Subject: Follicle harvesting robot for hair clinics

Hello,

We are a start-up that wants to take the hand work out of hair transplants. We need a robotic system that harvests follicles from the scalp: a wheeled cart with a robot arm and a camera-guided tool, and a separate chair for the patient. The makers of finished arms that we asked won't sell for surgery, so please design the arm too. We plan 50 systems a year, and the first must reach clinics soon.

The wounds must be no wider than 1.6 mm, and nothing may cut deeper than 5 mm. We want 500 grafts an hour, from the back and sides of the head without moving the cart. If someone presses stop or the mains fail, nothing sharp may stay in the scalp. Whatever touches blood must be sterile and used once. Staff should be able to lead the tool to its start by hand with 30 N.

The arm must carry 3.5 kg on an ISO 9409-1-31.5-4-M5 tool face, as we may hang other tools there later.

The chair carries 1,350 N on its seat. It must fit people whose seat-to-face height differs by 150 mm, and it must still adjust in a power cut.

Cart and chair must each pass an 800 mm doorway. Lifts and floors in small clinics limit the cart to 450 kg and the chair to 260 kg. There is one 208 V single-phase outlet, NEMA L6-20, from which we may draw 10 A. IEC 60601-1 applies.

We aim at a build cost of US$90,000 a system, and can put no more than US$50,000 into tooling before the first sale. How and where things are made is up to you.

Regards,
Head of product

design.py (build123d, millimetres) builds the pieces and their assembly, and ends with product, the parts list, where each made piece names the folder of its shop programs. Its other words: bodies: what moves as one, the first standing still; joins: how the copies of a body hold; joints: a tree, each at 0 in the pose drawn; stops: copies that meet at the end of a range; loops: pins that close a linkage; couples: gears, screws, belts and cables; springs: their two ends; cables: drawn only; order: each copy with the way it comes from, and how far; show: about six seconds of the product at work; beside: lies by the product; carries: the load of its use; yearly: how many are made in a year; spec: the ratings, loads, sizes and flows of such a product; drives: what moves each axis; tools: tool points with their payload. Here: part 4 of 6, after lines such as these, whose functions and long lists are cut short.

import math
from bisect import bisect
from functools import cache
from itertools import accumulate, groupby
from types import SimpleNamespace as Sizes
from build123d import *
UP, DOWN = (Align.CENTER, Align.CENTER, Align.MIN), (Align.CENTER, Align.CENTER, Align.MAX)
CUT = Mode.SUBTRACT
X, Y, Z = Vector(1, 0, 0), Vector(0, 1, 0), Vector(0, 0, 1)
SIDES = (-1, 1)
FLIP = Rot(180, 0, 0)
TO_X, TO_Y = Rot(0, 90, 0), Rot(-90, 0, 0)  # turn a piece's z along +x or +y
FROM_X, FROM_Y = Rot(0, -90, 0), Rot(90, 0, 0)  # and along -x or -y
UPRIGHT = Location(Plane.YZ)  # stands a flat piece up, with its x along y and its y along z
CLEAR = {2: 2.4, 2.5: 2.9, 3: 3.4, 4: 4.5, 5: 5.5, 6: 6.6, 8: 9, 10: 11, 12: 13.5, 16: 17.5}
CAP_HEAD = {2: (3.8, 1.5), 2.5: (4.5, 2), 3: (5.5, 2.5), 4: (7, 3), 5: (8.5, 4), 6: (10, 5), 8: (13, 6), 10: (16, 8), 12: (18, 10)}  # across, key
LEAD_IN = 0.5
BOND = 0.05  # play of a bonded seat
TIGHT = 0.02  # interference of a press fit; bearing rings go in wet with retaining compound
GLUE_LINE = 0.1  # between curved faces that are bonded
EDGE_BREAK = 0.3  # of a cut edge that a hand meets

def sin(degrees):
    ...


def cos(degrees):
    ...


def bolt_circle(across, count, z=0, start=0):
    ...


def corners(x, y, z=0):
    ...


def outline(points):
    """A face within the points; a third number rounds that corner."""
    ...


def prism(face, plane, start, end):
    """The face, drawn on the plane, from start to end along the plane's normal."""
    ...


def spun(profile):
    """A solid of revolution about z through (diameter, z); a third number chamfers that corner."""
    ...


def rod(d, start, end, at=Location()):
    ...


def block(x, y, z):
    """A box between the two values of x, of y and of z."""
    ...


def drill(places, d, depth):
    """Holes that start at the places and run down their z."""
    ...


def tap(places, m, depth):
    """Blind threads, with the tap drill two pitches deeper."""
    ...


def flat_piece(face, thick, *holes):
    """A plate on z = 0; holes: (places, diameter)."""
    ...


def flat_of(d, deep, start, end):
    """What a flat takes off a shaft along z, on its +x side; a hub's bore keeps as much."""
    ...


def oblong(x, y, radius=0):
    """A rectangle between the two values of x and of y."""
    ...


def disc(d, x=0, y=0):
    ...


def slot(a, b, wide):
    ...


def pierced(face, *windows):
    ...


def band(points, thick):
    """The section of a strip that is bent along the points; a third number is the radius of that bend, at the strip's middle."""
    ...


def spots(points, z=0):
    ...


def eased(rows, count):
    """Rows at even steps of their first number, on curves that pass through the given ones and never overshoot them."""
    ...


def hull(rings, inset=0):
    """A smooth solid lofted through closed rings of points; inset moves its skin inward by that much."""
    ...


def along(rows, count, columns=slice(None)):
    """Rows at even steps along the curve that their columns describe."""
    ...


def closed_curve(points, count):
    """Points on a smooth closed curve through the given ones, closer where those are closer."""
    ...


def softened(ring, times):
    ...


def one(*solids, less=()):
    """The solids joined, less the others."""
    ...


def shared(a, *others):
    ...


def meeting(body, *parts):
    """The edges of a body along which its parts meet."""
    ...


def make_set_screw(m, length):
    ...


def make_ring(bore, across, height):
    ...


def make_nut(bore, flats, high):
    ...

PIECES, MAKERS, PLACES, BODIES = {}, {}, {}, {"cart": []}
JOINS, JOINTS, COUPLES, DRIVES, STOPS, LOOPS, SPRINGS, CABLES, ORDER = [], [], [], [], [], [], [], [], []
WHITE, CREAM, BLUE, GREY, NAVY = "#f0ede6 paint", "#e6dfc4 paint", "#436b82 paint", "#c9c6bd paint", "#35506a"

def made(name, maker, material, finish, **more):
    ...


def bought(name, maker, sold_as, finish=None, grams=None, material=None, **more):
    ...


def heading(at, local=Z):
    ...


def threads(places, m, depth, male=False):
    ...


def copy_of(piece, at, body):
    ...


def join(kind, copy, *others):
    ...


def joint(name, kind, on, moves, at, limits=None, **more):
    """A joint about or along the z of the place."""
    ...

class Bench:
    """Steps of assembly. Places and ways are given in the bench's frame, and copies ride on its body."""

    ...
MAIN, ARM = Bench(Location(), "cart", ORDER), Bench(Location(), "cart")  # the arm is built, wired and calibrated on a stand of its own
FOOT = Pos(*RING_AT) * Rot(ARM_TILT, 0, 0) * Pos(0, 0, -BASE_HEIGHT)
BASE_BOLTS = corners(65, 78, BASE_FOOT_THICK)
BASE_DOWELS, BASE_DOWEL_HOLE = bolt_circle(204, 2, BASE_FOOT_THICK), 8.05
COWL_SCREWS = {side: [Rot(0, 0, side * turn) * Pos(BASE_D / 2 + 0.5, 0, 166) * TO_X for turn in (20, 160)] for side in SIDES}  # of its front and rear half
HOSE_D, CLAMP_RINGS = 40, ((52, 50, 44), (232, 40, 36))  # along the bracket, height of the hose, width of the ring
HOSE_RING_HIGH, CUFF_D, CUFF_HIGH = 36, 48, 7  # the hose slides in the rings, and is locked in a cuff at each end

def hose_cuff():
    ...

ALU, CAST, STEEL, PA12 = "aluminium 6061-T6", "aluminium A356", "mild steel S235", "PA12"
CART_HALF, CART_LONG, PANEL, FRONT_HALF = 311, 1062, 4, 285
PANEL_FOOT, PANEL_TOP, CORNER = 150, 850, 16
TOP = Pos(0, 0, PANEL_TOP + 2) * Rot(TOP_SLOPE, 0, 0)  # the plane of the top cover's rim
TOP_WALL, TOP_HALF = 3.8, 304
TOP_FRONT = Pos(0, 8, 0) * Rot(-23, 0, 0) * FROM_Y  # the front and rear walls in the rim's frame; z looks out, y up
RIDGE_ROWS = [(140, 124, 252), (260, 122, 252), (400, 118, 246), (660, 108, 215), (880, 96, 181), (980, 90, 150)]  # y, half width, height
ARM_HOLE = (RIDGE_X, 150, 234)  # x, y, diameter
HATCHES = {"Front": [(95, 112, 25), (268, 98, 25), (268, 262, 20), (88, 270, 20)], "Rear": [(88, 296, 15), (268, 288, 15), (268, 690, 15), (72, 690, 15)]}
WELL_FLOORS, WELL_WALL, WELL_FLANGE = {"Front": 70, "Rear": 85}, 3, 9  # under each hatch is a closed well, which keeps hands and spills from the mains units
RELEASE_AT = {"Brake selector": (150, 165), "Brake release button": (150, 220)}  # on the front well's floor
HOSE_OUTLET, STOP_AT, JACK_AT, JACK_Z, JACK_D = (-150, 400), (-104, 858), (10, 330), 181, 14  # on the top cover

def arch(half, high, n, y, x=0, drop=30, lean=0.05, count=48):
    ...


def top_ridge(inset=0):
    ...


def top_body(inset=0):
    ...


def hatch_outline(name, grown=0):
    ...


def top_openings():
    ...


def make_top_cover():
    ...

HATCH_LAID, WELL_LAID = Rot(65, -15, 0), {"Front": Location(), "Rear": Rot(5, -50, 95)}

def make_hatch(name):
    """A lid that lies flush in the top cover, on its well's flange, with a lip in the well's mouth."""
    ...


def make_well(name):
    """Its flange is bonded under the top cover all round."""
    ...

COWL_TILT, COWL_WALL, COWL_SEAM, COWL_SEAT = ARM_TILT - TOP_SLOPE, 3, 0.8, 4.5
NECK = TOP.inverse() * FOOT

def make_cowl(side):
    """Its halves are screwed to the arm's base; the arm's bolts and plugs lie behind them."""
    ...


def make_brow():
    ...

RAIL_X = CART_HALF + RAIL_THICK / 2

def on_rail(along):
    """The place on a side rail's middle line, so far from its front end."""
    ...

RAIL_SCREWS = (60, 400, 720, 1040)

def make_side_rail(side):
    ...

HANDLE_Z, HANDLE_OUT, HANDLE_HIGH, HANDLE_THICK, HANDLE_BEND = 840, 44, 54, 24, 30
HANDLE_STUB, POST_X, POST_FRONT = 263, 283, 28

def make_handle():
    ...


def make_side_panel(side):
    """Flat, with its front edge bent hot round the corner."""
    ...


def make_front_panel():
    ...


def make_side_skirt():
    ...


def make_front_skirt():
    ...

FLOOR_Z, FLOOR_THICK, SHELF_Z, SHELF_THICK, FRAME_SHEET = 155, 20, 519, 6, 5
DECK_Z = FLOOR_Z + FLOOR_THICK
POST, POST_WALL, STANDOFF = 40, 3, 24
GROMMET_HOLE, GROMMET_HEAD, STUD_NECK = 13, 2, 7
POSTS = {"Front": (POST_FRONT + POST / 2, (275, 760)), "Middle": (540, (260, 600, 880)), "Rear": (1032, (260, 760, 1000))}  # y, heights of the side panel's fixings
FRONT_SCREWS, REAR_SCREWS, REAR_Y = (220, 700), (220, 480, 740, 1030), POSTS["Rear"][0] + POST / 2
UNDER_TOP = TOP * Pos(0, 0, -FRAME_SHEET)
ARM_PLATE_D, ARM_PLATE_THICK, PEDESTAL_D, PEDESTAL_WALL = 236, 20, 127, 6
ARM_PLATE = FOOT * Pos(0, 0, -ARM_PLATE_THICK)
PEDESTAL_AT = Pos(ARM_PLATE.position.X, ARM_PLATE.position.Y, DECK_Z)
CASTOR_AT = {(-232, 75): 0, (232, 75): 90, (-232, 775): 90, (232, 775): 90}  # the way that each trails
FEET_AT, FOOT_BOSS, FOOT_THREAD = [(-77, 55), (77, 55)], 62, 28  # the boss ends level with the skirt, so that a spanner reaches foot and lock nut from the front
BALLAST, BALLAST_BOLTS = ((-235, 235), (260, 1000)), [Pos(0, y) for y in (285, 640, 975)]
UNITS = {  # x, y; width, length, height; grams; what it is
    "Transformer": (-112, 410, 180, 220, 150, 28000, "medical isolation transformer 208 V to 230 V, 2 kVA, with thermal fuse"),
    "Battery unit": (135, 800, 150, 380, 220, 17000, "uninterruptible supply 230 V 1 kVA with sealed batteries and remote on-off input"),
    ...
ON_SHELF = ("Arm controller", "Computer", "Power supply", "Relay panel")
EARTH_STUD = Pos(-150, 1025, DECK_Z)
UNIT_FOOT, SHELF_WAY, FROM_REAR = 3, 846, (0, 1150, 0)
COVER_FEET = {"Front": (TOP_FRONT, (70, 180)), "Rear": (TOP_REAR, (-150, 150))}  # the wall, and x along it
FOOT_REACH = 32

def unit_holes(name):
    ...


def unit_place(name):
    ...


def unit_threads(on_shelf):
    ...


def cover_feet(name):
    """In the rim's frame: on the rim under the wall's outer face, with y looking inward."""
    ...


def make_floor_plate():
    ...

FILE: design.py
@cache
def make_foot_boss():
    with BuildPart() as boss:
        add(rod(40, FOOT_BOSS, FLOOR_Z))
        drill([Pos(0, 0, FLOOR_Z)], CLEAR[16], FLOOR_Z - FOOT_BOSS - FOOT_THREAD)
        drill([Pos(0, 0, FOOT_BOSS) * FLIP], 16, FOOT_THREAD)
    return boss.part


@cache
def make_ballast():
    return flat_piece(oblong(*BALLAST, 20), FLOOR_THICK, (BALLAST_BOLTS, CLEAR[12]), unit_threads(False))


def post_place(name, side):
    return Pos(side * HANDLE_STUB, POSTS[name][0], DECK_Z)


def stud_heights(name, side):
    return [z + 14 * side * (name == "Rear") for z in POSTS[name][1]]


@cache
def make_post(name):
    with BuildPart() as post:
        with BuildSketch():
            Rectangle(POST, POST)
            Rectangle(POST - 2 * POST_WALL, POST - 2 * POST_WALL, mode=CUT)
        extrude(amount=1000)
        split(bisect_by=Plane(post_place(name, 0).inverse() * UNDER_TOP), keep=Keep.BOTTOM)
        across = [Pos(-side * POST / 2, 0, z - DECK_Z) * (FROM_X if side > 0 else TO_X) for side in SIDES for z in stud_heights(name, side)]
        from_behind = lambda heights: [Pos(0, POST / 2, z - DECK_Z) * TO_Y for z in heights]
        for places, m in {"Front": [(from_behind(FRONT_SCREWS), 6), (from_behind([HANDLE_Z]), 8)], "Middle": [], "Rear": [(across, 6)]}[name]:
            drill(places, CLEAR[m], POST)
            drill(places, CAP_HEAD[m][0] + 2.5, POST_WALL)  # the head goes through the first wall
        if name == "Rear":
            drill(from_behind(REAR_SCREWS), RIVET_NUT_HOLE, POST_WALL)
        else:
            drill(across, GROMMET_HOLE, POST_WALL)
    return post.part


@cache
def make_pedestal():
    with BuildPart() as tube:
        add(make_ring(PEDESTAL_D - 2 * PEDESTAL_WALL, PEDESTAL_D, 900))
        split(bisect_by=Plane(PEDESTAL_AT.inverse() * ARM_PLATE), keep=Keep.BOTTOM)
    return tube.part


@cache
def make_arm_plate():
    return flat_piece(disc(ARM_PLATE_D), ARM_PLATE_THICK, (BASE_BOLTS, 12), (BASE_DOWELS, 8 - TIGHT))


def shelf_way(grown):
    return slot(*((x, SHELF_WAY) for x in (-66, 66)), 26 + 2 * grown)


@cache
def make_shelf_grommet():
    with BuildPart() as grommet:
        add([prism(shelf_way(2), Plane.XY, 0, 2), prism(shelf_way(0), Plane.XY, -SHELF_THICK - 2, 0)])
        add(prism(shelf_way(-2), Plane.XY, -20, 20), mode=CUT)
    return grommet.part


@cache
def make_shelf():
    x, y = PEDESTAL_AT.position.X, PEDESTAL_AT.position.Y
    inner, (front, middle, rear) = HANDLE_STUB - POST / 2, (row[0] for row in POSTS.values())
    return flat_piece(pierced(oblong((-inner, inner), (front - POST / 2, rear + POST / 2 - 12), 3), disc(PEDESTAL_D + 0.4, x, y), shelf_way(0)), SHELF_THICK, unit_threads(True))


TOP_FRAME_HOLES = [at * Pos(0, FOOT_REACH) for name in COVER_FEET for at in cover_feet(name)]


@cache
def make_top_frame():
    """The top cover's feet stand on it."""
    ring = oblong((-TOP_HALF - 1, TOP_HALF + 1), (18, 1076), 6)
    windows = oblong((-235, 235), (330, 540), 20), oblong((-235, 235), (590, 1010), 20), oblong((20, 235), (80, 290), 20)
    x, y, _ = (TOP.inverse() * PEDESTAL_AT * Pos(0, 0, 715)).position
    return flat_piece(pierced(ring, disc(PEDESTAL_D + 10, round(x), round(y)), *windows), FRAME_SHEET, (TOP_FRAME_HOLES, CLEAR[5]))


@cache
def make_cover_foot(name):
    """Bonded inside an end wall of the top cover."""
    wall = cover_feet(name)[0].inverse() * COVER_FEET[name][0]
    with BuildPart() as foot:
        add(prism(outline([(0, 0), (FOOT_REACH + 8, 0), (FOOT_REACH + 8, 18), (18, 36), (0, 36)]), Plane.YZ, -20, 20))
        split(bisect_by=Plane(wall * Pos(0, 0, -TOP_WALL)), keep=Keep.BOTTOM)
        drill([Pos(0, FOOT_REACH) * FLIP], 3.8, 15)
    return foot.part


# ---------------------------------------------------------------- Bought units of the cart

@cache
def make_unit(name):
    wide, long, high = UNITS[name][2:5]
    with BuildPart() as unit:
        add(prism(oblong((-wide / 2 - 20, wide / 2 + 20), (-long / 2, long / 2), 5), Plane.XY, 0, UNIT_FOOT))
        if name == "Transformer":
            add(spun([(0, 0), (wide, 0), (wide, high, 20), (70, high, 8), (70, high - 10), (0, high - 10)]))
        elif name in ("Vacuum pump", "Compressor"):
            add([rod(wide - 10, -long / 2, long / 2, Pos(0, 0, wide / 2 + 10) * TO_Y), block((-35, 35), (-60, 60), (0, 40)), block((-40, 40), (-long / 2, long / 2), (high - 20, high))])
            add([rod(66, wide / 2, high - 20, Pos(0, side * (long / 2 - 42))) for side in SIDES])
        elif name == "Air set":
            add([rod(wide, 0, high, Pos(0, -long / 2 + wide / 2 + 4)), block((-20, 20), (-long / 2 + wide / 2, long / 2), (high - 70, high - 30))])
            add([rod(38, 0, high - 70, Pos(0, 10)), rod(30, high - 30, high, Pos(0, 10)), block((-18, 18), (66, 104), (high - 30, high))])  # filter, regulator, pressure switch
        elif name == "Vacuum set":
            add([block((-wide / 2, wide / 2), (-long / 2, -long / 2 + wide), (0, high)), rod(38, 0, high - 50, Pos(0, 40))])  # regulator, filter
            add([block((-15, 15), (-long / 2 + wide, long / 2), (high - 50, high - 20)), block((-12, 12), (25, 55), (high - 20, high))])  # manifold, valve
        else:
            add(prism(oblong((-wide / 2, wide / 2), (0, high), 3), Plane.XZ, -long / 2, long / 2))
            add([block((x - 6, x + 6), (long / 2, long / 2 + 8), (high / 2 - 12, high / 2 + 12)) for x in range(-45, 46, 18)])
        drill(unit_holes(name), CLEAR[6], UNIT_FOOT)
    return unit.part


FAN, FAN_THICK, FAN_HOLES = 120, 25, corners(52.5, 52.5)


@cache
def make_fan():
    with BuildPart() as fan:
        add(flat_piece(pierced(oblong((-FAN / 2, FAN / 2), (-FAN / 2, FAN / 2), 6), disc(FAN - 4)), FAN_THICK, (FAN_HOLES, 4)))
        Cylinder(21, FAN_THICK, align=UP)
        add([Rot(0, 0, turn) * block((15, FAN / 2 - 1), (-2, 2), (0, 3)) for turn in range(0, 360, 90)])
        add([Rot(0, 0, 360 * k / 7) * Pos(0, 0, 14) * Rot(30, 0, 0) * block((14, 54), (-13, 13), (-0.8, 0.8)) for k in range(7)])
    return fan.part


@cache
def make_inlet():
    """IEC 60320 C20; z = 0 lies on the panel's outside."""
    with BuildPart() as inlet:
        add([flat_piece(oblong((-27, 27), (-17, 17), 4), 3, (INLET_SCREWS, CLEAR[3])), block((-16, 16), (-12, 12), (-55, 0))])
        add(block((-14.5, 14.5), (-10.5, 10.5), (-17, 3)), mode=CUT)
    return inlet.part


@cache
def make_cord_connector():
    """IEC 60320 C19; z = 0 is the inlet's."""
    with BuildPart() as connector:
        add([block((-14.5 - TIGHT, 14.5 + TIGHT), (-10.5 - TIGHT, 10.5 + TIGHT), (-17, 3)), prism(oblong((-16, 16), (-13, 13), 4), Plane.XY, 3, 42)])
        add(spun([(0, 42), (18, 42), (12, 70), (0, 70)]))
    return connector.part


@cache
def make_mains_plug():
    """NEMA L6-20P; the cord enters at z = 0."""
    with BuildPart() as plug:
        add(spun([(0, 0), (30, 0, 2), (48, -22), (48, -66, 2), (0, -66)]))
        add([at * block((-0.8, 0.8), (-4, 4), (-84, -66)) for at in (Rot(0, 0, turn) * Pos(11, 0) for turn in (0, 120, 240))])
    return plug.part


@cache
def make_rivet_nut():
    # Drawn without the collar that its neck folds to behind the wall
    with BuildPart() as nut:
        add(spun([(5.6, RIVET_NUT_HEAD), (7.9, RIVET_NUT_HEAD), (7.9, 0), (RIVET_NUT_HOLE, 0), (RIVET_NUT_HOLE, -RIVET_NUT_DEEP, 0.4), (5, -RIVET_NUT_DEEP), (5, -6.4), (5.6, -6.4)]))
    return nut.part


@cache
def make_standoff(long):
    """Its plate, on z = 0, is bonded to a panel."""
    with BuildPart() as standoff:
        add(spun([(0, 0), (38, 0), (38, 1.2), (12, 1.2), (12, long, LEAD_IN), (6, long), (6, long - 16), (0, long - 16)]))
    return standoff.part


@cache
def make_ball_stud(long):
    """Its plate, on z = 0, is bonded to a panel; its shoulder bears on the grommet."""
    neck = long + GROMMET_HEAD + POST_WALL + 2
    with BuildPart() as stud:
        add(spun([(0, 0), (38, 0), (38, 1.2), (12, 1.2), (12, long), (STUD_NECK, long), (STUD_NECK, neck), (STUD_NECK + 1.4, neck + 1), (STUD_NECK + 1.4, neck + 3), (4, neck + 7), (0, neck + 7)]))
    return stud.part


@cache
def make_stud_grommet():
    """z = 0 is the post's face, and z looks into the post."""
    with BuildPart() as grommet:
        add(spun([(STUD_NECK, -GROMMET_HEAD, LEAD_IN), (18, -GROMMET_HEAD), (18, 0), (GROMMET_HOLE, 0), (GROMMET_HOLE, POST_WALL), (GROMMET_HOLE + 1.4, POST_WALL), (GROMMET_HOLE - 1, POST_WALL + 2), (STUD_NECK, POST_WALL + 2)]))
    return grommet.part


PANEL_HOLE = 22.3
PANEL_DEVICES = {  # depth behind the wall's face; the head, from its collar outward; finish; what it is
    "Stop button": (48, [(18, 7), (18, 12), (30, 14), (30, 22, 3), (0, 22)], "#c4201c plastic", "latching mushroom stop switch with two opening contacts, 24 V 3 A"),
    "Brake selector": (48, [(20, 7), (20, 20, 2), (0, 20)], "black plastic", "sealed rotary selector switch, off and six positions, 24 V 3 A"),
    "Brake release button": (48, [(21, 7), (21, 9, 1), (0, 9)], "#3f7fd0 plastic", "sealed hold-to-run push button switch, 24 V 3 A"),
    "On-off switch": (48, [(20, 7), (20, 20, 2), (0, 20)], "black plastic", "rotary on-off switch with two contacts, 250 V 10 A"),
    **{f"{word} socket": (30, [(17, 7), (17, -9), (0, -9)], "black plastic", f"{kind} panel socket with lead") for word, kind in (("Screen", "HDMI"), ("Network", "RJ45"), ("Keyboard", "USB"))},
}


@cache
def make_panel_device(name):
    """For a hole of 22.3 in a wall of 3, whose face is z = 0."""
    deep, head = PANEL_DEVICES[name][:2]
    with BuildPart() as device:
        add(spun([(0, -deep), (22, -deep), (22, 0), (28, 0), (28, 7), *head]))
    return device.part


# ---------------------------------------------------------------- Castors and feet

CASTORS = {125: Sizes(high=FLOOR_Z, trail=42, wide=24), 100: Sizes(high=120, trail=32, wide=20)}
CASTOR_BLADE, TYRE, FOOT_TOP = 9, 8, 108


@cache
def make_castor_stem():
    with BuildPart() as stem:
        add(spun([(0, 18), (16, 18, 1), (16, 0), (30, 0), (30, -9), (12, -9), (12, -40), (0, -40)]))
    return stem.part


@cache
def make_castor_fork(d):
    s = CASTORS[d]
    axle = Pos(s.trail, 0, d / 2 - s.high) * TO_Y
    with BuildPart() as fork:
        add([rod(34, -9.05, d - s.high + 1), rod(d - 12, -CASTOR_BLADE, CASTOR_BLADE, axle), block((-14, 14), (-CASTOR_BLADE, CASTOR_BLADE), (d / 2 - s.high, -10))])
        add([rod(12.1, -40.1, 0), rod(10.1, -20, 20, axle)], mode=CUT)
    return fork.part


@cache
def make_castor_wheels(d):
    inner, outer, rim = CASTOR_BLADE + 0.2, CASTOR_BLADE + CASTORS[d].wide, d - 2 * TYRE
    half = [(10, inner), (rim, inner), (rim, outer), (rim - 14, outer + 3), (0, outer + 3)]
    with BuildPart() as wheels:
        add(spun([*half, *((across, -z) for across, z in half[::-1])]))
    return wheels.part


@cache
def make_castor_tyre(d):
    with BuildPart() as tyre:
        add(spun([(d - 2 * TYRE, CASTOR_BLADE + 1), (d, CASTOR_BLADE + 1, 3), (d, CASTOR_BLADE + CASTORS[d].wide, 3), (d - 2 * TYRE, CASTOR_BLADE + CASTORS[d].wide)]))
    return tyre.part


@cache
def make_levelling_foot():
    with BuildPart() as foot:
        add(spun([(0, 0), (60, 0, 1), (60, 7), (30, 16), (16, 16), (16, FOOT_TOP, 1), (0, FOOT_TOP)]))
        add(prism(outline([tuple(at.position)[:2] for at in bolt_circle(24 / cos(30), 6)]), Plane.XY, 16, 28))
    return foot.part


def fit_castor(bench, d, at, trail):
    s, name = CASTORS[d], f"castor {len(PLACES.get('Castor stem 125', [])) + len(PLACES.get('Castor stem 100', [])) + 1}"
    sold_as, swivel = f"twin-wheel medical castor {d}, stem M16 with thread lock, total lock, 150 kg", bench.frame * at * Rot(0, 0, trail)
    axle = swivel * Pos(s.trail, 0, d / 2 - s.high) * TO_Y
    parts = [(bought(f"Castor stem {d}", make_castor_stem, sold_as, "zinc steel", 100, "steel", threads=threads([Pos(0, 0, 18)], 16, 18, True)), swivel, "cart"),
             (bought(f"Castor fork {d}", lambda: make_castor_fork(d), sold_as, "#8d8d88 plastic", None, "PA6"), swivel, name),
             (bought(f"Castor wheels {d}", lambda: make_castor_wheels(d), sold_as, "#b5b3aa plastic", None, "PA6"), axle, name + " wheels"),
             *((bought(f"Castor tyre {d}", lambda: make_castor_tyre(d), sold_as, "#2c2c2c plastic", None, "polyurethane"), axle * turn, name + " wheels") for turn in (Location(), FLIP))]
    bench.step([copy_of(*part) for part in parts], -Z, 30)
    joint(name + " swivel", "hinge", "cart", name, swivel)
    joint(name + " roll", "hinge", name, name + " wheels", axle)


# ---------------------------------------------------------------- Rear panel and fittings on the top cover

RIVET_NUT_HOLE, RIVET_NUT_HEAD, RIVET_NUT_DEEP = 7, 0.6, 11.9
REAR_PANEL, REAR_THICK = Pos(0, REAR_Y + RIVET_NUT_HEAD, 0) * Rot(0, 0, 180) * FROM_Y, 3  # its y is the height
FANS_AT, INLET_AT, PENDANT_SOCKET = [(-110, 820), (110, 820)], (150, 260), (-200, 260)
REAR_DEVICES = {"On-off switch": (40, 660), "Screen socket": (-110, 690), "Network socket": (-150, 690), "Keyboard socket": (-190, 690)}  # the doctor's screen stands apart from the cart
INLET_SCREWS, REAR_EARTH = spots([(-21, 0), (21, 0)]), Pos(80, 245) * FLIP
CORD_END = Pos(1085, -420, 24) * TO_Y  # the plug lies on the floor, out of the way
PUSH_BAR = (215, 960, 96, 45, 25)  # half width, height, reach, bend radius, diameter


@cache
def make_rear_panel():
    grilles = [slot((x - half, y + dy), (x + half, y + dy), 6) for x, y in FANS_AT for dy in range(-48, 49, 12) for half in [round(math.sqrt(55**2 - dy**2)) - 3]]
    face = pierced(oblong((-302, 302), (PANEL_FOOT, 1068), 8), Pos(*INLET_AT) * oblong((-16.3, 16.3), (-12.3, 12.3), 1), *grilles)
    return flat_piece(face, REAR_THICK, (spots((side * HANDLE_STUB, z) for side in SIDES for z in REAR_SCREWS), CLEAR[5]), ([Pos(*fan) * at for fan in FANS_AT for at in FAN_HOLES], CLEAR[4]),
                      ([Pos(*INLET_AT) * at for at in INLET_SCREWS], 3), ([REAR_EARTH], CLEAR[6]), (spots((side * PUSH_BAR[0], PUSH_BAR[1]) for side in SIDES), CLEAR[8]), (spots([PENDANT_SOCKET]), 16.2),
                      (spots(REAR_DEVICES.values()), PANEL_HOLE))


@cache
def make_push_bar():
    half, _, reach, bend, d = PUSH_BAR
    with BuildPart() as bar:
        with BuildLine():
            FilletPolyline((-half, 0, 0), (-half, 0, reach), (half, 0, reach), (half, 0, 0), radius=bend)
        with BuildSketch():
            with Locations((-half, 0)):
                Circle(d / 2)
        sweep()
        tap([Pos(side * half, 0) * FLIP for side in SIDES], 8, 18)
    return bar.part


def on_ridge(x, y):
    """In the rim's frame: the place on the ridge's crest."""
    rows = eased(RIDGE_ROWS, RIDGE_ROWS[-1][0] - RIDGE_ROWS[0][0] + 1)
    return Pos(x, y, round(rows[y - RIDGE_ROWS[0][0]][2]))


GUARD_FLOOR, OUTLET_HIGH = 12, 22
SADDLE_FOOT, SADDLE_END, SADDLE_THICK, OUTLET_LAID = 200, 680, 2, Rot(50, 0, 0)


@cache
def make_stop_guard():
    with BuildPart() as guard:
        add(prism(Face(Wire([Edge.make_ellipse(38, 44)])), Plane.XY, -14, 36))
        fillet(guard.faces().sort_by(Axis.Z)[-1].edges(), 4)
        add([rod(58, GUARD_FLOOR, 40), block((-50, 50), (-12, 12), (GUARD_FLOOR + 14, 40)), rod(PANEL_HOLE, -20, 40), rod(40, -20, GUARD_FLOOR - 3)], mode=CUT)
        add(on_ridge(*STOP_AT).inverse() * top_body(-GLUE_LINE), mode=CUT)
    return guard.part


@cache
def make_hose_outlet():
    """Drawn in the rim's frame, then turned by OUTLET_LAID. Its saddle covers the ridge from the cowl back, and spreads the hose's pull."""
    at, seat = on_ridge(*HOSE_OUTLET), OUTLET_HIGH - CUFF_HIGH
    saddle = shared(top_ridge(-SADDLE_THICK - GLUE_LINE), block((-300, 100), (ARM_HOLE[1] + 50, SADDLE_END), (SADDLE_FOOT, 300)))
    neck = at * spun([(0, -14), (HOSE_D + 34, -14), (HOSE_D + 30, 5), (CUFF_D + 8, 10), (CUFF_D + 7, OUTLET_HIGH, 1), (0, OUTLET_HIGH)])
    bore = at * spun([(0, -20), (HOSE_D + 1, -20), (HOSE_D + 1, seat), (CUFF_D + 0.1, seat), (CUFF_D + 0.1, OUTLET_HIGH + 1), (0, OUTLET_HIGH + 1)])
    with BuildPart() as outlet:
        add(OUTLET_LAID * one(saddle, neck, less=[top_ridge(-GLUE_LINE), bore, prism(top_openings()[0], Plane.XY, 0, 300)]))
    return outlet.part


@cache
def make_suction_port():
    with BuildPart() as port:
        add([spun([(0, -40), (JACK_D - BOND, -40), (JACK_D - BOND, 0), (20, 0), (20, 26, 2), (0, 26)]), rod(16, 0, 34, Pos(0, 0, 15) * TO_X)])
        add([rod(6, -40, 15), rod(6, -3, 34, Pos(0, 0, 15) * TO_X)], mode=CUT)
    return port.part


def bond_standoff(bench, long, at, panel):
    piece = bought(f"Standoff {long}", lambda: make_standoff(long), f"bonding standoff M6 x {long}, plate 38", "zinc steel", None, "steel", threads=threads([Pos(0, 0, long)], 6, 16))
    join("glue", bench.put(piece, at, heading(at), 20), panel)


def fit_panel_device(bench, name, at, *way_out):
    deep, _, finish, sold_as = PANEL_DEVICES[name]
    thread = lambda male, end: [{"male": male, "d": 22, "pitch": 1, "from": [0, 0, 0], "to": [0, 0, end]}]
    bench.put(bought(name, lambda: make_panel_device(name), sold_as, finish, 35, "PA6", threads=thread(True, -deep)), at, heading(at))
    nut = bought("Panel nut", lambda: make_ring(22, 28, 6), "panel ring nut M22 x 1", "black plastic", None, "PA6", threads=thread(False, 6))
    bench.put(nut, at * Pos(0, 0, -9), [tuple(heading(at, Z * (2 - deep))), *way_out])


def fit_frame():
    coat = "#55585c paint"
    floor = MAIN.put(made("Floor plate", make_floor_plate, STEEL, coat), Pos(0, 0, FLOOR_Z))
    pedestal = MAIN.put(made("Pedestal", make_pedestal, STEEL, coat), PEDESTAL_AT)
    ballast = MAIN.put(made("Ballast", make_ballast, STEEL, coat), Pos(0, 0, DECK_Z))
    MAIN.screws(12, 40, [at * Pos(0, 0, DECK_Z + FLOOR_THICK) for at in BALLAST_BOLTS])
    shelf = MAIN.put(made("Shelf", make_shelf, STEEL, coat), Pos(0, 0, SHELF_Z), travel=500)
    posts = [MAIN.put(made(f"{name} post", lambda name=name: make_post(name), STEEL, coat), post_place(name, side), X * side) for name in POSTS for side in SIDES]
    top = MAIN.put(made("Top frame", make_top_frame, STEEL, coat), UNDER_TOP, travel=150)
    plate = MAIN.put(made("Arm plate", make_arm_plate, STEEL, coat), ARM_PLATE)
    join("weld", pedestal, floor, shelf, plate)
    join("weld", floor, *(MAIN.put(made("Foot boss", make_foot_boss, STEEL, coat), at, -Z) for at in spots(FEET_AT)))
    for post in posts:
        join("weld", post, floor, shelf, top)
    join("glue", MAIN.put(bought("Shelf grommet", make_shelf_grommet, "edge guard ring for a slot 158 x 26", "black rubber", None, "rubber EPDM"), Pos(0, 0, SHELF_Z + SHELF_THICK), travel=15), shelf)
    for at, trail in CASTOR_AT.items():
        fit_castor(MAIN, 125, Pos(*at, FLOOR_Z), trail)
    for at in spots(FEET_AT):
        foot = Bench(at, "cart")
        foot.put(bought("Levelling foot", make_levelling_foot, "levelling foot M16 x 80 with hexagon 24, base 60, 800 kg", "#b9ad8a steel", 320, "steel", threads=threads([Pos(0, 0, FOOT_TOP)], 16, 80, True)))
        foot.put(bought("Foot nut", lambda: make_nut(16, 24, 8), "ISO4035 M16"), Pos(0, 0, FOOT_BOSS - 8))
        MAIN.group(f"foot {len(PLACES['Foot nut'])}", foot, -Z, 50)
    return plate


def fit_top():
    lid, rim = Bench(TOP, "cart"), MAIN.at(TOP)
    cover = lid.put(made("Top cover", make_top_cover, "ABS V0", BLUE))
    for name in COVER_FEET:
        for at in cover_feet(name):
            join("glue", lid.put(made(f"{name} cover foot", lambda name=name: make_cover_foot(name), PA12, "white plastic"), at, -Z), cover)
    brow = lid.put(made("Brow", make_brow, "ABS V0", CREAM), TOP_FRONT, -Y)
    outlet = lid.put(made("Hose outlet", make_hose_outlet, PA12, BLUE), OUTLET_LAID.inverse())
    join("glue", cover, brow, outlet)
    join("glue", lid.put(hose_cuff(), on_ridge(*HOSE_OUTLET) * Pos(0, 0, OUTLET_HIGH - CUFF_HIGH)), outlet)
    for name in HATCHES:
        well = Bench(TOP, "cart")
        join("glue", well.put(made(f"{name} well", lambda name=name: make_well(name), PA12, "black plastic"), WELL_LAID[name].inverse()), cover)
        for device, at in RELEASE_AT.items() if name == "Front" else ():
            fit_panel_device(well, device, Pos(*at, WELL_FLOORS[name]))
        lid.group(f"{name.lower()} well", well, -Z, 200)
    join("glue", cover, lid.put(bought("Suction port", make_suction_port, "bulkhead elbow quick coupling for 6 mm suction tube", "black plastic", None, "PC"), Pos(*JACK_AT, JACK_Z), travel=50))
    guard = Bench(TOP * on_ridge(*STOP_AT), "cart")
    join("glue", cover, guard.put(made("Stop guard", make_stop_guard, PA12, "#e9b90f paint")))
    fit_panel_device(guard, "Stop button", Pos(0, 0, GUARD_FLOOR))
    lid.group("stop guard", guard, Z, 60)
    rim.group("top cover", lid, Z, 350)
    for name, out in zip(COVER_FEET, SIDES):
        rim.screws(4.8, 19, [at * Pos(0, FOOT_REACH, -FRAME_SHEET) * FLIP for at in cover_feet(name)], kind="Tapping screw", then=[(0, out * 120, 0)])


def fit_covers():
    rim = MAIN.at(TOP)
    for side, word, way in zip(SIDES, ("Front", "Rear"), ((0, -1, 0.2), heading(NECK, Y))):
        rim.put(made(f"{word} cowl", lambda side=side: make_cowl(side), PA12, BLUE), way=way, travel=160)
        MAIN.at(FOOT).screws(5, 10, [at * Pos(0, 0, COWL_SEAT) for at in COWL_SCREWS[side]])
    for name in HATCHES:
        body = f"{name.lower()} hatch"
        hatch = rim.put(made(f"{name} hatch", lambda name=name: make_hatch(name), PA12, BLUE), HATCH_LAID.inverse(), body=body)
        joint(body, "slide", "cart", body, TOP * Pos(hatch_outline(name).center()) * Pos(0, 0, WELL_FLOORS[name]), (0, 120), comes_out=True)
        STOPS.append({"joint": body, "at": 0, "between": [hatch, f"{name} well-1"]})

    front = Bench(Location(), "cart")
    panel = front.put(made("Front panel", make_front_panel, "ABS V0", CREAM), Pos(0, PANEL, 0) * FROM_Y)
    join("glue", front.put(made("Front skirt", make_front_skirt, "ABS V0", BLUE), Pos(0, 2 * PANEL, 0) * FROM_Y, Y), panel)
    studs = [Pos(side * HANDLE_STUB, PANEL, z) * TO_Y for side in SIDES for z in FRONT_SCREWS]
    for at in studs:
        bond_standoff(front, STANDOFF, at, panel)
    MAIN.group("front panel", front, -Y, 60)
    for at in studs:
        MAIN.screws(6, 12, [at * Pos(0, 0, STANDOFF + POST_WALL)], then=[(0, POST, 0), (at.position.X / 2, 0, 0)])
    MAIN.put(made("Handle", make_handle, CAST, GREY), Pos(0, 0, HANDLE_Z), -Y)
    for side in SIDES:
        MAIN.screws(8, 16, [Pos(side * HANDLE_STUB, POST_FRONT + POST_WALL, HANDLE_Z) * TO_Y], then=[(0, POST, 0), (side * 120, 0, 0)])

    # Each side panel is pushed onto its front and middle posts from outside, and is locked by three screws that lie just behind the rear panel
    for k, (side, word) in enumerate(zip(SIDES, ("Left", "Right")), 1):
        flank, inward, screws = Bench(Location(), "cart"), FROM_X if side > 0 else TO_X, []
        panel = flank.put(made(f"{word} panel", lambda side=side: make_side_panel(side), "ABS V0", CREAM))
        skirt = flank.put(made("Side skirt", make_side_skirt, "ABS V0", BLUE), Pos(side * (CART_HALF - 1.5 * PANEL) - PANEL / 2, 0, 0) * UPRIGHT, X * -side)
        join("glue", skirt, panel)
        for name, y, z in [(name, y, z) for name, (y, _) in POSTS.items() for z in stud_heights(name, side)]:
            at, low = Pos(side * POST_X, y, z) * inward, y > 500 and z < 300
            long = STANDOFF - PANEL * low
            if name == "Rear":
                bond_standoff(flank, long, at * Pos(0, 0, -long), skirt if low else panel)
                screws.append(at * Pos(0, 0, POST_WALL))
                continue
            grommet = MAIN.put(bought("Stud grommet", make_stud_grommet, "ball stud grommet 13 x 7 for a 3 mm wall", "black rubber", None, "rubber EPDM"), at, X * side, 10)
            piece = bought(f"Ball stud {long - GROMMET_HEAD}", lambda long=long: make_ball_stud(long - GROMMET_HEAD), f"bonding ball stud 7 x {long - GROMMET_HEAD}, plate 38", "zinc steel", None, "steel")
            stud = flank.put(piece, at * Pos(0, 0, -long), X * -side, 20)
            join("glue", stud, skirt if low else panel), join("snap", grommet, f"{name} post-{k}"), join("snap", stud, grommet)
        flank.put(made(f"{word} rail", lambda side=side: make_side_rail(side), "aluminium 6063-T6", GREY), Pos(side * RAIL_X, 0, 0), X * side)
        flank.screws(5, 12, [Pos(side * (CART_HALF - PANEL), 0, 0) * on_rail(s) * inward for s in RAIL_SCREWS], kind="Button screw", lock="nylon patch")
        MAIN.group(f"{word.lower()} panel", flank, X * side, 80)
        MAIN.screws(6, 12, screws, then=[(side * -POST, 0, 0), (0, 60, 0)])

def fit_units():
    """They go into the open frame: those of the lower front bay from their side, the others from the rear."""
    for name, (x, y, *_, grams, sold_as) in sorted(UNITS.items(), key=lambda row: row[1][1]):
        way = [(0, -30, 0), (math.copysign(420, x), 0, 0)] if y < POSTS["Middle"][0] and name not in ON_SHELF else [FROM_REAR]
        MAIN.put(bought(name, lambda name=name: make_unit(name), sold_as, "#3b3f45 paint" if name in ON_SHELF else "#8f949a paint", grams, "steel"), unit_place(name), [(0, 0, 20), *way])
        MAIN.screws(6, 10 if name in ON_SHELF else 16, [unit_place(name) * at for at in unit_holes(name)], then=[(0, 0, 10), FROM_REAR])
    MAIN.earth(6, 12, EARTH_STUD)


def fit_rear():
    rear = Bench(REAR_PANEL, "cart")
    rear.put(made("Rear panel", make_rear_panel, "aluminium 5052-H32", CREAM))
    for at in spots(FANS_AT):
        rear.put(bought("Fan", make_fan, "fan 120 x 25, 24 V 3 W", "black plastic", 150, "PBT", threads=threads([hole * FLIP for hole in FAN_HOLES], 4, FAN_THICK)), at * FLIP, -Z)
        rear.screws(4, 12, [at * hole * Pos(0, 0, REAR_THICK) for hole in FAN_HOLES])
    rear.earth(6, 12, REAR_EARTH, REAR_THICK)
    inlet = Pos(*INLET_AT, REAR_THICK)
    mains = rear.put(bought("Mains inlet", make_inlet, "IEC C20 inlet 250 V 16 A with medical filter and fuse", "black plastic", 110, "PA6"), inlet)
    rear.screws(3, 8, [inlet * at * Pos(0, 0, 3) for at in INLET_SCREWS])
    thread = lambda male, end: [{"male": male, "d": 16, "pitch": 1, "from": [0, 0, 0], "to": [0, 0, end]}]
    socket = lambda: spun([(0, -16), (16, -16), (16, 0), (20, 0), (20, 3), (12, 3), (12, -6), (0, -6)])
    jack = rear.put(bought("Pendant socket", socket, "push-pull panel socket M16 x 1, 8 poles", "nickel", 14, "brass", threads=thread(True, -16)), Pos(*PENDANT_SOCKET, REAR_THICK))
    rear.put(bought("Socket nut", lambda: make_nut(16, 19, 3), "panel nut M16 x 1", "nickel", None, "brass", threads=thread(False, 3)), Pos(*PENDANT_SOCKET, -3), -Z, 20)
    for name, at in REAR_DEVICES.items():
        fit_panel_device(rear, name, Pos(*at, REAR_THICK))
    rear.put(made("Push bar", make_push_bar, "aluminium 6061-T4", GREY), Pos(0, PUSH_BAR[1], REAR_THICK))
    rear.screws(8, 16, [Pos(side * PUSH_BAR[0], PUSH_BAR[1]) * FLIP for side in SIDES])
    back, nut_thread = MAIN.at(REAR_PANEL), threads([Pos(0, 0, -6.4)], 5, 5.5)
    for k, side in enumerate(SIDES, 1):
        for z in REAR_SCREWS:
            nut = bought("Rivet nut", make_rivet_nut, "blind rivet nut M5, reduced head, sheet 0.5-3, steel", "zinc steel", 1.6, "steel", threads=nut_thread)
            join("crimp", back.put(nut, Pos(-side * HANDLE_STUB, z, -RIVET_NUT_HEAD), travel=15), f"Rear post-{k}")
    MAIN.group("rear panel", rear, Y, 80)
    back.screws(5, 16, spots(((side * HANDLE_STUB, z) for side in SIDES for z in REAR_SCREWS), REAR_THICK))

    # Both plugs latch in their sockets
    cord = "locking connector IEC C19, 250 V 16 A, moulded onto its cord with a bend relief"
    join("press", back.put(bought("Cord connector", make_cord_connector, cord, "black plastic", 60, "PVC"), inlet, travel=25), mains)
    plug = lambda: spun([(0, -6), (12 + TIGHT, -6, LEAD_IN), (12 + TIGHT, 3), (15, 3), (15, 32), (8, 50), (0, 50)])
    join("press", back.put(bought("Pendant plug", plug, "push-pull plug with bend relief, 8 poles", "nickel", 22, "brass"), Pos(*PENDANT_SOCKET, REAR_THICK), travel=15), jack)
    MAIN.put(bought("Mains plug", make_mains_plug, "locking plug NEMA L6-20P, 250 V 20 A, with cord clamp", "black plastic", 130, "PA6"), CORD_END, -Y)


# ================================================================ Chair: x = 0 is its middle, and the patient's head lies toward +y

CHAIR = Pos(685, 0, 0)
PIVOT_AT = (1060, 1050)  # y, z: the cradle swings about the patient's head
PIVOT = Pos(0, *PIVOT_AT) * TO_X
CRANK_PLANE, CRANK_ARM = Pos(0, -35, 290) * Rot(47, 0, 0), 78
CRANKS = {(-100, 52): 245, (100, 52): 5, (-100, -52): 290, (100, -52): 8}  # the way that each points
CRANK_ROOM = {3: {"after": {"crank 1": 205}}}  # the cranks' circles overlap, so crank 1 is turned aside for crank 3
COVER_SLOTS = [(side * 32, (32, 712), 15) for side in SIDES]  # x, y, width
COVER_RIM = Pos(0, -185, 60) * Rot(2, 0, 0)
CHAIR_WALL, CHAIR_BLEND, DECK_TOP = 3.5, 10, 167.5
COVE_STATIONS = [-116, -106, -92, -74, -52, -24, 10, 50, *range(100, 701, 50), 740, 775, 805, 830, 850, 865, 878]
DECK_PLAN = [(0, -192), (130, -181), (250, -152), (322, -120), (347, -75), (347, 10), (338, 78), (296, 118), (256, 180), (236, 300), (226, 520), (212, 800), (198, 1050), (190, 1150), (166, 1198), (90, 1208)]
DECK_EDGE = [(40, -4, -7), (90, -1, 6), (126, 4, 26), (151, 14, 56), (164, 28, 90), (DECK_TOP, 46, 124)]  # height, inset at the sides and at the near end
HUMP_ROWS = [(-150, 128, 100, 4, 0.06), (-122, 164, 166, 4, 0.06), (-70, 170, 248, 4.5, 0.06), (0, 169, 322, 5.5, 0.07), (110, 164, 372, 5.5, 0.09), (240, 140, 410, 5, 0.12), (350, 122, 432, 5, 0.13), (420, 120, 416, 5, 0.13),
             (500, 122, 361, 5, 0.13), (600, 123, 292, 5, 0.13), (700, 124, 240, 5, 0.13), (800, 120, 202, 5, 0.13), (870, 114, 180, 5, 0.13), (940, 100, 135, 5, 0.13)]  # y, half width, height, fullness, lean of the sides


def on_arc(radius, angle):
    return PIVOT_AT[0] - radius * sin(angle), PIVOT_AT[1] - radius * cos(angle)


@cache
def chair_deck(inset=0):
    plan = closed_curve([*DECK_PLAN, (0, DECK_PLAN[-1][1] + 1), *((-x, y) for x, y in DECK_PLAN[:0:-1])], 64)
    wide = [abs(p.X) for p in plan]
    rings = []
    for z, side, end in along(DECK_EDGE, 17):
        drawn = [Vector(p.X * (1 - side / max(w, 190)), p.Y + end * max(0, (80 - p.Y) / 270) - side * max(0, min(1, (p.Y - 900) / 300)), z) for p, w in zip(plan, wide)]
        rings.append(softened(drawn, 1))
    return hull(rings, inset)


@cache
def chair_hump(inset=0):
    return one(hull([arch(half, high, n, y, 0, -40, lean, 40) for y, half, high, n, lean in eased(HUMP_ROWS, 40)], inset), less=[block((-400, 400), (-300, 1300), (100, -600))])


@cache
def cove_stations():
    """Along one foot of the hump: the point, and the normals of deck and hump there."""
    bodies = chair_deck(), chair_hump()
    feet = [edge @ (k / 400) for edge in meeting(one(*bodies), *bodies) for k in range(400)]
    spots = [min((p for p in feet if p.X > 0), key=lambda p: abs(p.Y - y)) for y in COVE_STATIONS]
    return [(p, *(body.faces().sort_by_distance(p)[0].normal_at(p) for body in bodies)) for p in spots]


def cove(inset):
    """The blend between deck and hump; it runs out where they meet flatly."""
    sections = []
    for k, (foot, up, out) in enumerate(cove_stations()):
        middle, radius = foot + (up + out) * (CHAIR_BLEND / (1 + up.dot(out))), CHAIR_BLEND + inset + (1.6 if k in (0, len(COVE_STATIONS) - 1) else 0.5)
        arc = [middle - way.normalized() * radius for way in (up, up + out, out)]
        root = foot - (up + out).normalized() * (inset + 8)
        sections.append(Wire([Edge.make_three_point_arc(*arc), Edge.make_line(arc[2], root), Edge.make_line(root, arc[0])]))
    return Solid.make_loft(sections)


@cache
def chair_body(inset=0):
    return one(chair_deck(inset), chair_hump(inset), cove(inset), cove(inset).mirror(Plane.YZ))


CRANK_HOLES, CRANK_HOLE = [COVER_RIM.inverse() * CRANK_PLANE * at for at in spots(CRANKS, 5)], (25, 55)  # diameter, depth


def cover_slots():
    return [slot(*((x, y - COVER_RIM.position.Y + 8) for y in ends), wide) for x, ends, wide in COVER_SLOTS]


@cache
def make_chair_cover():
    with BuildPart() as cover:
        add(COVER_RIM.inverse() * one(chair_body(), less=[chair_body(CHAIR_WALL), COVER_RIM * block((-400, 400), (-100, 1600), (0, -99))]))
        add([prism(face, Plane.XY, 60, 500) for face in cover_slots()], mode=CUT)
        drill(CRANK_HOLES, *CRANK_HOLE)
    return cover.part


# ---------------------------------------------------------------- Pads: a board, moulded foam, and a cover drawn over both

BOARD, VINYL = 12, 1
PADS = {  # corners with their radii, thickness, radius of the upper edge
    "Seat": ([(-215, -200, 70), (215, -200, 70), (170, 200, 110), (-170, 200, 110)], 70, 34),
    "Back": ([(-190, -205, 75), (190, -205, 75), (222, 205, 95), (0, 218, 900), (-222, 205, 95)], 66, 34),
    "Top": ([(-212, -108, 45), (0, -122, 900), (212, -108, 45), (190, 108, 85), (0, 116, 900), (-190, 108, 85)], 56, 30),
    "Chest": ([(-142, -135, 80), (0, -145, 400), (142, -135, 80), (136, 135, 80), (0, 145, 400), (-136, 135, 80)], 56, 32),
    "Table": ([(-305, -150, 50), (-112, -150, 32), (-112, 30, 12), (112, 30, 12), (112, -150, 32), (305, -150, 50), (268, 130, 80), (0, 165, 900), (-268, 130, 80)], 50, 26),
    "Arm": ([(-46, -145, 30), (46, -145, 30), (58, 0, 700), (46, 145, 30), (-46, 145, 30), (-58, 0, 700)], 42, 24),
}


def pad_outline(name, inset):
    face = outline(PADS[name][0])
    return offset(face, -inset, mode=Mode.PRIVATE).face() if inset else face


def pad_body(name, inset, low):
    _, thick, edge = PADS[name]
    with BuildPart() as pad:
        add(prism(pad_outline(name, inset), Plane.XY, low, thick - inset))
        fillet(pad.faces().sort_by(Axis.Z)[-1].edges(), edge - inset)
    return pad.part


@cache
def make_pad_foam(name):
    return pad_body(name, VINYL, BOARD)


@cache
def make_pad_cover(name):
    with BuildPart() as cover:
        add(pad_body(name, 0, 0))
        add(pad_body(name, VINYL, -1), mode=CUT)
    return cover.part


BACK_HINGE = Pos(0, 112, 432)  # the bar that carries back and armrests
BACK_LEAN, ARM_LEAN = 13, 38
BACK = BACK_HINGE * Rot(BACK_LEAN, 0, 0)  # z runs up the back
TOP_HINGE = BACK * Pos(0, 0, 412)
ARM_PAD_AT = (273, 178, 198)
PAD_PLACES = {
    "Seat": [Pos(0, 420, 508) * Rot(4, 0, 0)],
    "Back": [BACK * Pos(0, 22, 240) * Rot(0, 0, 180) * FROM_Y],
    "Top": [TOP_HINGE * Pos(0, -26, -170) * Rot(0, 180, 0) * FROM_Y],
    "Chest": [Pos(0, 872, 752) * Rot(62, 0, 0)],
    "Table": [Pos(0, 1075, 655) * Rot(12, 0, 0)],
    "Arm": [BACK_HINGE * Rot(ARM_LEAN, 0, 0) * Pos(side * ARM_PAD_AT[0], *ARM_PAD_AT[1:]) for side in SIDES],
}


# ---------------------------------------------------------------- Base, track and cradle

BASE_TOP = CASTORS[100].high + FLOOR_THICK
CHAIR_CASTORS = [(side * x, y) for x, y in ((240, 10), (140, 1110)) for side in SIDES]
CHAIR_JACKS = [(side * x, y) for x, y in ((150, 130), (90, 960)) for side in SIDES]
CHAIR_STUDS = [(side * x, y) for x, y in ((205, 50), (152, 560), (70, 1090)) for side in SIDES]
KEEL_X, KEEL_THICK, TRACK_THICK, TRACK_PLAY = 28, 8, 12, 3
THRUST_LONG, THRUST_TIP = 20, 2
THRUST_PADS = [on_arc(radius, angle) for radius, angles in ((995, (35, 43.5)), (930, (35, 41.5))) for angle in angles]  # screws with plastic tips are set up to the keels and locked; on two radii, they keep them from leaning
TRACK_RADIUS, TRACK_ROLLERS, CRADLE_SWING = 975, (33, 45), 7
ROLLER_D, ROLLER_WIDE, ROLLER_STUD, ECCENTRIC = 22, 12, 10, (13, 0.5)  # cam follower KR22; the collar of KRE22: diameter, throw
# Each keel's milled rail is pinched by two pairs of rollers: one under its rim carries it, and an eccentric one in its slot is turned down onto it and locked, so that a load of either sign meets no play
KEEL_RIM, SLOT_PLAY = TRACK_RADIUS + 30, 0.4
ROLLERS = [(on_arc(radius, angle), angle, radius == TRACK_RADIUS) for radius in (KEEL_RIM + ROLLER_D / 2, TRACK_RADIUS) for angle in TRACK_ROLLERS]  # y and z, angle, eccentric
SERVICE_WINDOWS = [((64, 170), (-50, 95)), ((60, 145), (320, 545))]  # x, y: on each side of the base, under the pumps' unions and beside the rollers and thrust screws
RAM_WINDOW = ((-30, 30), (480, 620))
KEEL_BOLTS, KEEL_HOLDS = [(480, 440), (665, 300)], [(435, 420), (560, 300), (665, 230)]  # the second: it is screwed down by these on the mill
RAM_FOOT, RAM_EYE, RAM_PIN, PIN_WAY = (662, 162), on_arc(945, 39), 12, 14  # the last: holes that the pins are pressed in and out through
CRADLE_HALF, CRADLE_THICK, CRADLE_RADIUS, STRIP = 88, 10, 876, 1.5
CRADLE_STRIPS = {"Inner": [(985, 612), (985, 270, 110), (715, 335, 120), (632, 488)], "Outer": [(1172, 652), (1136, 480, 300), (1146, 250)]}
SEAT, TABLE, CHEST = (PAD_PLACES[name][0] for name in ("Seat", "Table", "Chest"))
PAD_PLATE = 6
COLUMNS = {"seat": Sizes(high=150, stroke=40, bore=32, grams=(2600, 2200)), "head": Sizes(high=260, stroke=140, bore=20, grams=(4300, 3500))}  # between them, 180 of trunk length
JACK_STROKE, JACK_GAP = 18, 15  # the last 3 of the stroke take the chair's weight off its castors
RAM_BORE, JACK_BORE, PUMP_TURN = 22, 30, 2000  # the last: mm3 of oil a turn
LIFTS = {"seat": SEAT * Pos(0, 150, -PAD_PLATE), "head": TABLE * Pos(0, -35, -PAD_PLATE)}
LIFT_TOP_HOLES = corners(52, 18)
LIFT_SIDE_HOLES = {name: [Pos(side * CRADLE_HALF, y, z) * (TO_X if side > 0 else FROM_X) for side in SIDES for y in (-24, 24) for z in (-50, 35 - s.high)] for name, s in COLUMNS.items()}
OIL_PORT = 6
PUMP_SEAT, PUMP_SCREWS = -66, [Pos(-14, -14), Pos(14, 14)]


def from_flank(at):
    """Where a place lies on an upright plate."""
    return Pos(at.position.Y, at.position.Z)


def upright(side, x, thick):
    """The place of a plate whose inner face lies x from the middle."""
    return Pos(x if side > 0 else -x - thick, 0, 0) * UPRIGHT


def arc_slot(middle, radius, start, end, wide):
    with BuildSketch(mode=Mode.PRIVATE) as sketch:
        SlotArc(CenterArc(middle, radius, start, end - start, mode=Mode.PRIVATE), wide)
    return sketch.sketch.face()


@cache
def make_chair_base():
    half = [(150, -112), (300, -70, 40), (300, 60, 40), (215, 160, 80), (200, 400), (172, 1156, 25)]
    windows = [oblong(*RAM_WINDOW, 20), *(oblong(sorted(side * v for v in x), y, 25) for x, y in SERVICE_WINDOWS for side in SIDES)]
    return flat_piece(pierced(outline([*half, *((-x, *rest) for x, *rest in half[::-1])]), *windows), FLOOR_THICK, (spots(CHAIR_CASTORS + CHAIR_JACKS), 16), (spots(CHAIR_STUDS), CLEAR[6]))


@cache
def make_track_plate():
    face, (collar, throw) = outline([(310, BASE_TOP), (600, BASE_TOP), (556, 288, 25), (430, 382, 25), (352, 386, 20), (310, 345, 20)]), ECCENTRIC
    collars = [(y + throw * cos(angle), z - throw * sin(angle)) for (y, z), angle, eccentric in ROLLERS if eccentric]
    return flat_piece(face, TRACK_THICK, (spots(at for at, _, eccentric in ROLLERS if not eccentric), ROLLER_STUD + TIGHT), (spots(collars), collar + TIGHT), (spots([RAM_EYE]), PIN_WAY), (spots(THRUST_PADS), 10))


@cache
def make_thrust_screw():
    """z = 0 is its tip."""
    with BuildPart() as screw:
        add([rod(6, 0, THRUST_TIP), Pos(0, 0, THRUST_TIP + THRUST_LONG) * make_set_screw(10, THRUST_LONG)])
    return screw.part


def keel_slots(stock=0):
    return [arc_slot(PIVOT_AT, TRACK_RADIUS - SLOT_PLAY / 2, 270 - angle, 270 - angle + CRADLE_SWING, ROLLER_D + SLOT_PLAY - 2 * stock) for angle in TRACK_ROLLERS]


def keel_face(stock=0):
    """stock: what the laser leaves for the mill on the rim and in the slots."""
    face = outline([(318, 382), (440, 468, 25), (508, 468, 25), (516, 344, 12), (692, 326, 22), (692, BASE_TOP + 3), (318, BASE_TOP + 3)])
    return pierced(face.intersect(disc(2 * (KEEL_RIM + stock), *PIVOT_AT)).faces()[0], *keel_slots(stock))


@cache
def make_keel():
    return flat_piece(keel_face(), KEEL_THICK, (spots(KEEL_BOLTS), CLEAR[10]), (spots([RAM_EYE]), RAM_PIN - TIGHT), (spots([RAM_FOOT]), PIN_WAY), (spots(KEEL_HOLDS), CLEAR[6]))


@cache
def make_roller_stud(eccentric):
    """z = 0 lies on the track plate."""
    with BuildPart() as stud:
        add(spun([(0, -ROLLER_WIDE - 1.2), (17.5, -ROLLER_WIDE - 1.2), (17.5, -ROLLER_WIDE - 0.7), (14, -ROLLER_WIDE - 0.7), (14, -0.5), (17.5, -0.5), (17.5, 0), (ROLLER_STUD, 0), (ROLLER_STUD, 23, 0.7), (0, 23)]))
        if eccentric:
            add(rod(ECCENTRIC[0], 0, 10, Pos(ECCENTRIC[1], 0)))
    return stud.part


@cache
def make_ram_lug():
    y, z = RAM_FOOT
    return flat_piece(outline([(y - 30, BASE_TOP), (y + 30, BASE_TOP), (y + 14, z + 15, 12), (y - 14, z + 15, 12)]), KEEL_THICK, (spots([RAM_FOOT]), RAM_PIN - TIGHT))


RAM_LONG, RAM_HALF = math.dist(RAM_FOOT, RAM_EYE), 12
RAM_STROKE = math.dist(RAM_FOOT, on_arc(945, 39 + CRADLE_SWING)) - RAM_LONG
RAM = Pos(0, *RAM_FOOT) * Rot(math.degrees(math.atan2(RAM_FOOT[0] - RAM_EYE[0], RAM_EYE[1] - RAM_FOOT[1])), 0, 0)


@cache
def make_ram_barrel():
    with BuildPart() as barrel:
        add([rod(28, -RAM_HALF + 0.2, RAM_HALF - 0.2, TO_X), rod(20, 0, 45), rod(32, 42, RAM_LONG - 25)])
        add([rod(RAM_PIN + 0.1, -20, 20, TO_X), rod(22.1, 60, 74 + RAM_STROKE + 1), rod(14.1, 60, RAM_LONG), rod(OIL_PORT, 46, 61), rod(OIL_PORT, -3, 20, Pos(0, 0, 49) * FROM_Y)], mode=CUT)
    return barrel.part


@cache
def make_ram_rod():
    eye = Pos(0, 0, RAM_LONG) * TO_X
    with BuildPart() as ram:
        add([rod(22, 61, 74), rod(14, 62, RAM_LONG), rod(24, -KEEL_X + 0.2, KEEL_X - 0.2, eye)])
        add(rod(RAM_PIN + 0.1, -40, 40, eye), mode=CUT)
    return ram.part


@cache
def make_keel_spacer():
    with BuildPart() as spacer:
        Cylinder(12.5, 2 * KEEL_X, align=UP)
        tap([FLIP, Pos(0, 0, 2 * KEEL_X)], 10, 21)
    return spacer.part


@cache
def make_keel_sleeve():
    return make_ring(12, 25, CRADLE_HALF - KEEL_X - KEEL_THICK)


CRADLE_HOLES = [from_flank(lift * at) for name, lift in LIFTS.items() for at in LIFT_SIDE_HOLES[name] if at.position.X > 0]


@cache
def make_cradle_plate():
    face = outline([(1152, 170), (1139, 480, 300), (1176, 655), (982, 614), (982, 273, 107), (717, 338, 117), (634, 491), (400, 474), (400, 170)])
    face = face.intersect(disc(2 * CRADLE_RADIUS, *PIVOT_AT)).faces()[0]
    return flat_piece(face, CRADLE_THICK, (spots(KEEL_BOLTS), CLEAR[10]), (CRADLE_HOLES, CLEAR[8]))


@cache
def make_cradle_strip(name):
    """Half of a wall between the cradle's plates; the edges along the seam are broken."""
    with BuildPart() as strip:
        add(flat_piece(band(CRADLE_STRIPS[name], STRIP), CRADLE_HALF - 0.4))
        chamfer(strip.faces().sort_by(Axis.Z)[-1].edges(), EDGE_BREAK)
    return strip.part


@cache
def make_lift_case(name):
    floor = 10 - COLUMNS[name].high
    with BuildPart() as case:
        add(prism(oblong((-CRADLE_HALF, CRADLE_HALF), (-40, 40), 4), Plane.XY, floor - 10, -20))
        add([block((-70.1, 70.1), (-30.1, 30.1), (floor, 0)), block((-73, 73), (-33, 33), (floor, floor + 10 + COLUMNS[name].stroke))], mode=CUT)
        drill(LIFT_SIDE_HOLES[name], 8, 13)
        drill([Pos(0, 0, floor)], OIL_PORT, 10)
    return case.part


@cache
def make_lift_ram(name):
    floor = 10 - COLUMNS[name].high
    with BuildPart() as ram:
        add([block((-70, 70), (-30, 30), (floor, 0)), block((-72.9, 72.9), (-32.9, 32.9), (floor, floor + 10))])
        drill(LIFT_TOP_HOLES, 8, 18)
    return ram.part


@cache
def make_jack_case():
    with BuildPart() as case:
        add(spun([(OIL_PORT, 18), (16, 18, 1), (16, 0), (40, 0, 1), (40, -80, 1), (24.1, -80), (24.1, -30 - JACK_STROKE), (30.1, -30 - JACK_STROKE), (30.1, -20), (OIL_PORT, -20)]))
    return case.part


@cache
def make_jack_foot():
    low = JACK_GAP - CASTORS[100].high
    with BuildPart() as foot:
        add(spun([(0, -20), (30, -20), (30, -30), (24, -30), (24, low + 10), (46, low + 8), (46, low, 1), (0, low)]))
    return foot.part


# ---------------------------------------------------------------- Four cranks, each on a pump

@cache
def make_pump_plate():
    return flat_piece(oblong((-123, 123), (-80, 76), 14), PAD_PLATE, (spots(CRANKS), 22), ([Pos(*hub) * at for hub in CRANKS for at in PUMP_SCREWS], CLEAR[6]))


@cache
def make_pump_leg():
    low, high = (tuple(from_flank(CRANK_PLANE * Pos(0, y, PUMP_SEAT)).position)[:2] for y in (-76, 72))
    return flat_piece(outline([(low[0], BASE_TOP), (high[0] + 30, BASE_TOP), high, low]), KEEL_THICK)


@cache
def make_pump_case():
    with BuildPart() as case:
        add(spun([(0, 0), (66, 0, 1), (66, -52, 3), (0, -52)]))
        drill([Location()], 20.1, 30)
        drill([Location()], 2 * OIL_PORT, 52)
        drill(PUMP_SCREWS, 6, 14)
    return case.part


@cache
def make_pump_shaft():
    with BuildPart() as shaft:
        add(rod(20, -29.9, 8))
        drill([Pos(0, 0, 8)], 12 - TIGHT, 28)
        add(flat_of(12, 1.5, -20, 8))
    return shaft.part


@cache
def make_crank():
    with BuildPart() as crank:
        add([rod(12, PUMP_SEAT - 20, 10), spun([(0, 4), (22, 4), (22, 24, 2), (0, 24)]), prism(slot((0, 0), (CRANK_ARM, 0), 15), Plane.XY, 13, 22)])
        add(Pos(CRANK_ARM, 0) * spun([(0, 20), (11, 20), (11, 27), (15, 33), (16, 62, 3), (0, 62)]))
        add(flat_of(12, 1.5, PUMP_SEAT - 20, PUMP_SEAT + 10), mode=CUT)
    return crank.part


@cache
def make_crank_bezel():
    with BuildPart() as bezel:
        add(spun([(12 + BOND, -24, LEAD_IN), (22, -24, LEAD_IN), (22, -3), (36, -3), (36, 4, 2), (12 + BOND, 4, LEAD_IN)]))
    return bezel.part


# ---------------------------------------------------------------- Seat frame: a weldment that carries the seat, the back and the armrests

BAR_D, BAR_HALF, BAR_END = 40, 250, 10
RIB_STAY_D, RIB_STAY_AT = 8, (-14, 32)  # the rod that ties the back's ribs together above the bar
BEAM_X, BLOCK_X, RIB_X, HINGE_X, BEAM_THICK, SEAT_BEAM = 71, 99, 30, 113, 20, 15
LOCK_RING = 3  # a toothed ring on each hinge block meshes with one on its link
LINK_X = HINGE_X + BEAM_THICK + 2 * LOCK_RING
PAD_SCREWS = {"Seat": corners(135, 130), "Back": [Pos(side * x, y) for x, y in ((130, -150), (90, 150)) for side in SIDES], "Top": corners(110, 45), "Chest": corners(112, 45),
              "Table": [Pos(side * x, y) for x, y in ((220, -100), (200, 90)) for side in SIDES], "Arm": corners(31, 95)}
ARM_PLATE_SCREWS = [Pos(BAR_HALF + BEAM_THICK / 2 - ARM_PAD_AT[0], side * 50) for side in SIDES]  # on the right; the left plate is turned round
PAD_SCREW, PAD_PILOT = 4.8, 3.5
BACK_FACE, TOP_FACE = 22 - PAD_PLATE, -26 + PAD_PLATE  # the rear face of the back plate, and the front face of the folded top plate
ARM_SWING, ARM_STOP, ARM_STOP_PIN, ARM_SPRING = (-ARM_LEAN, 40), 13, 8, 1.5


@cache
def make_pad_board(name):
    heads = [CHEST.inverse() * at for at in BLOCK_SCREWS["chest"]] * (name == "Chest")
    return flat_piece(pad_outline(name, VINYL), BOARD, (PAD_SCREWS[name], PAD_PILOT), (heads, 13))


def pad_plate(name, face, *holes, sunk=(), m=8):
    """The plate under a pad, whose upper face is the pad's z = 0."""
    with BuildPart() as plate:
        add(flat_piece(face, PAD_PLATE, (PAD_SCREWS[name], CLEAR[5]), *holes))
        for at in sunk:
            with Locations(Pos(at.position.X, at.position.Y, PAD_PLATE)):
                CounterSinkHole(CLEAR[m] / 2, 1.12 * m, PAD_PLATE, 90)
    return plate.part


def lift_screws(name, pad):
    return [pad.inverse() * LIFTS[name] * at * Pos(0, 0, PAD_PLATE) for at in LIFT_TOP_HOLES]
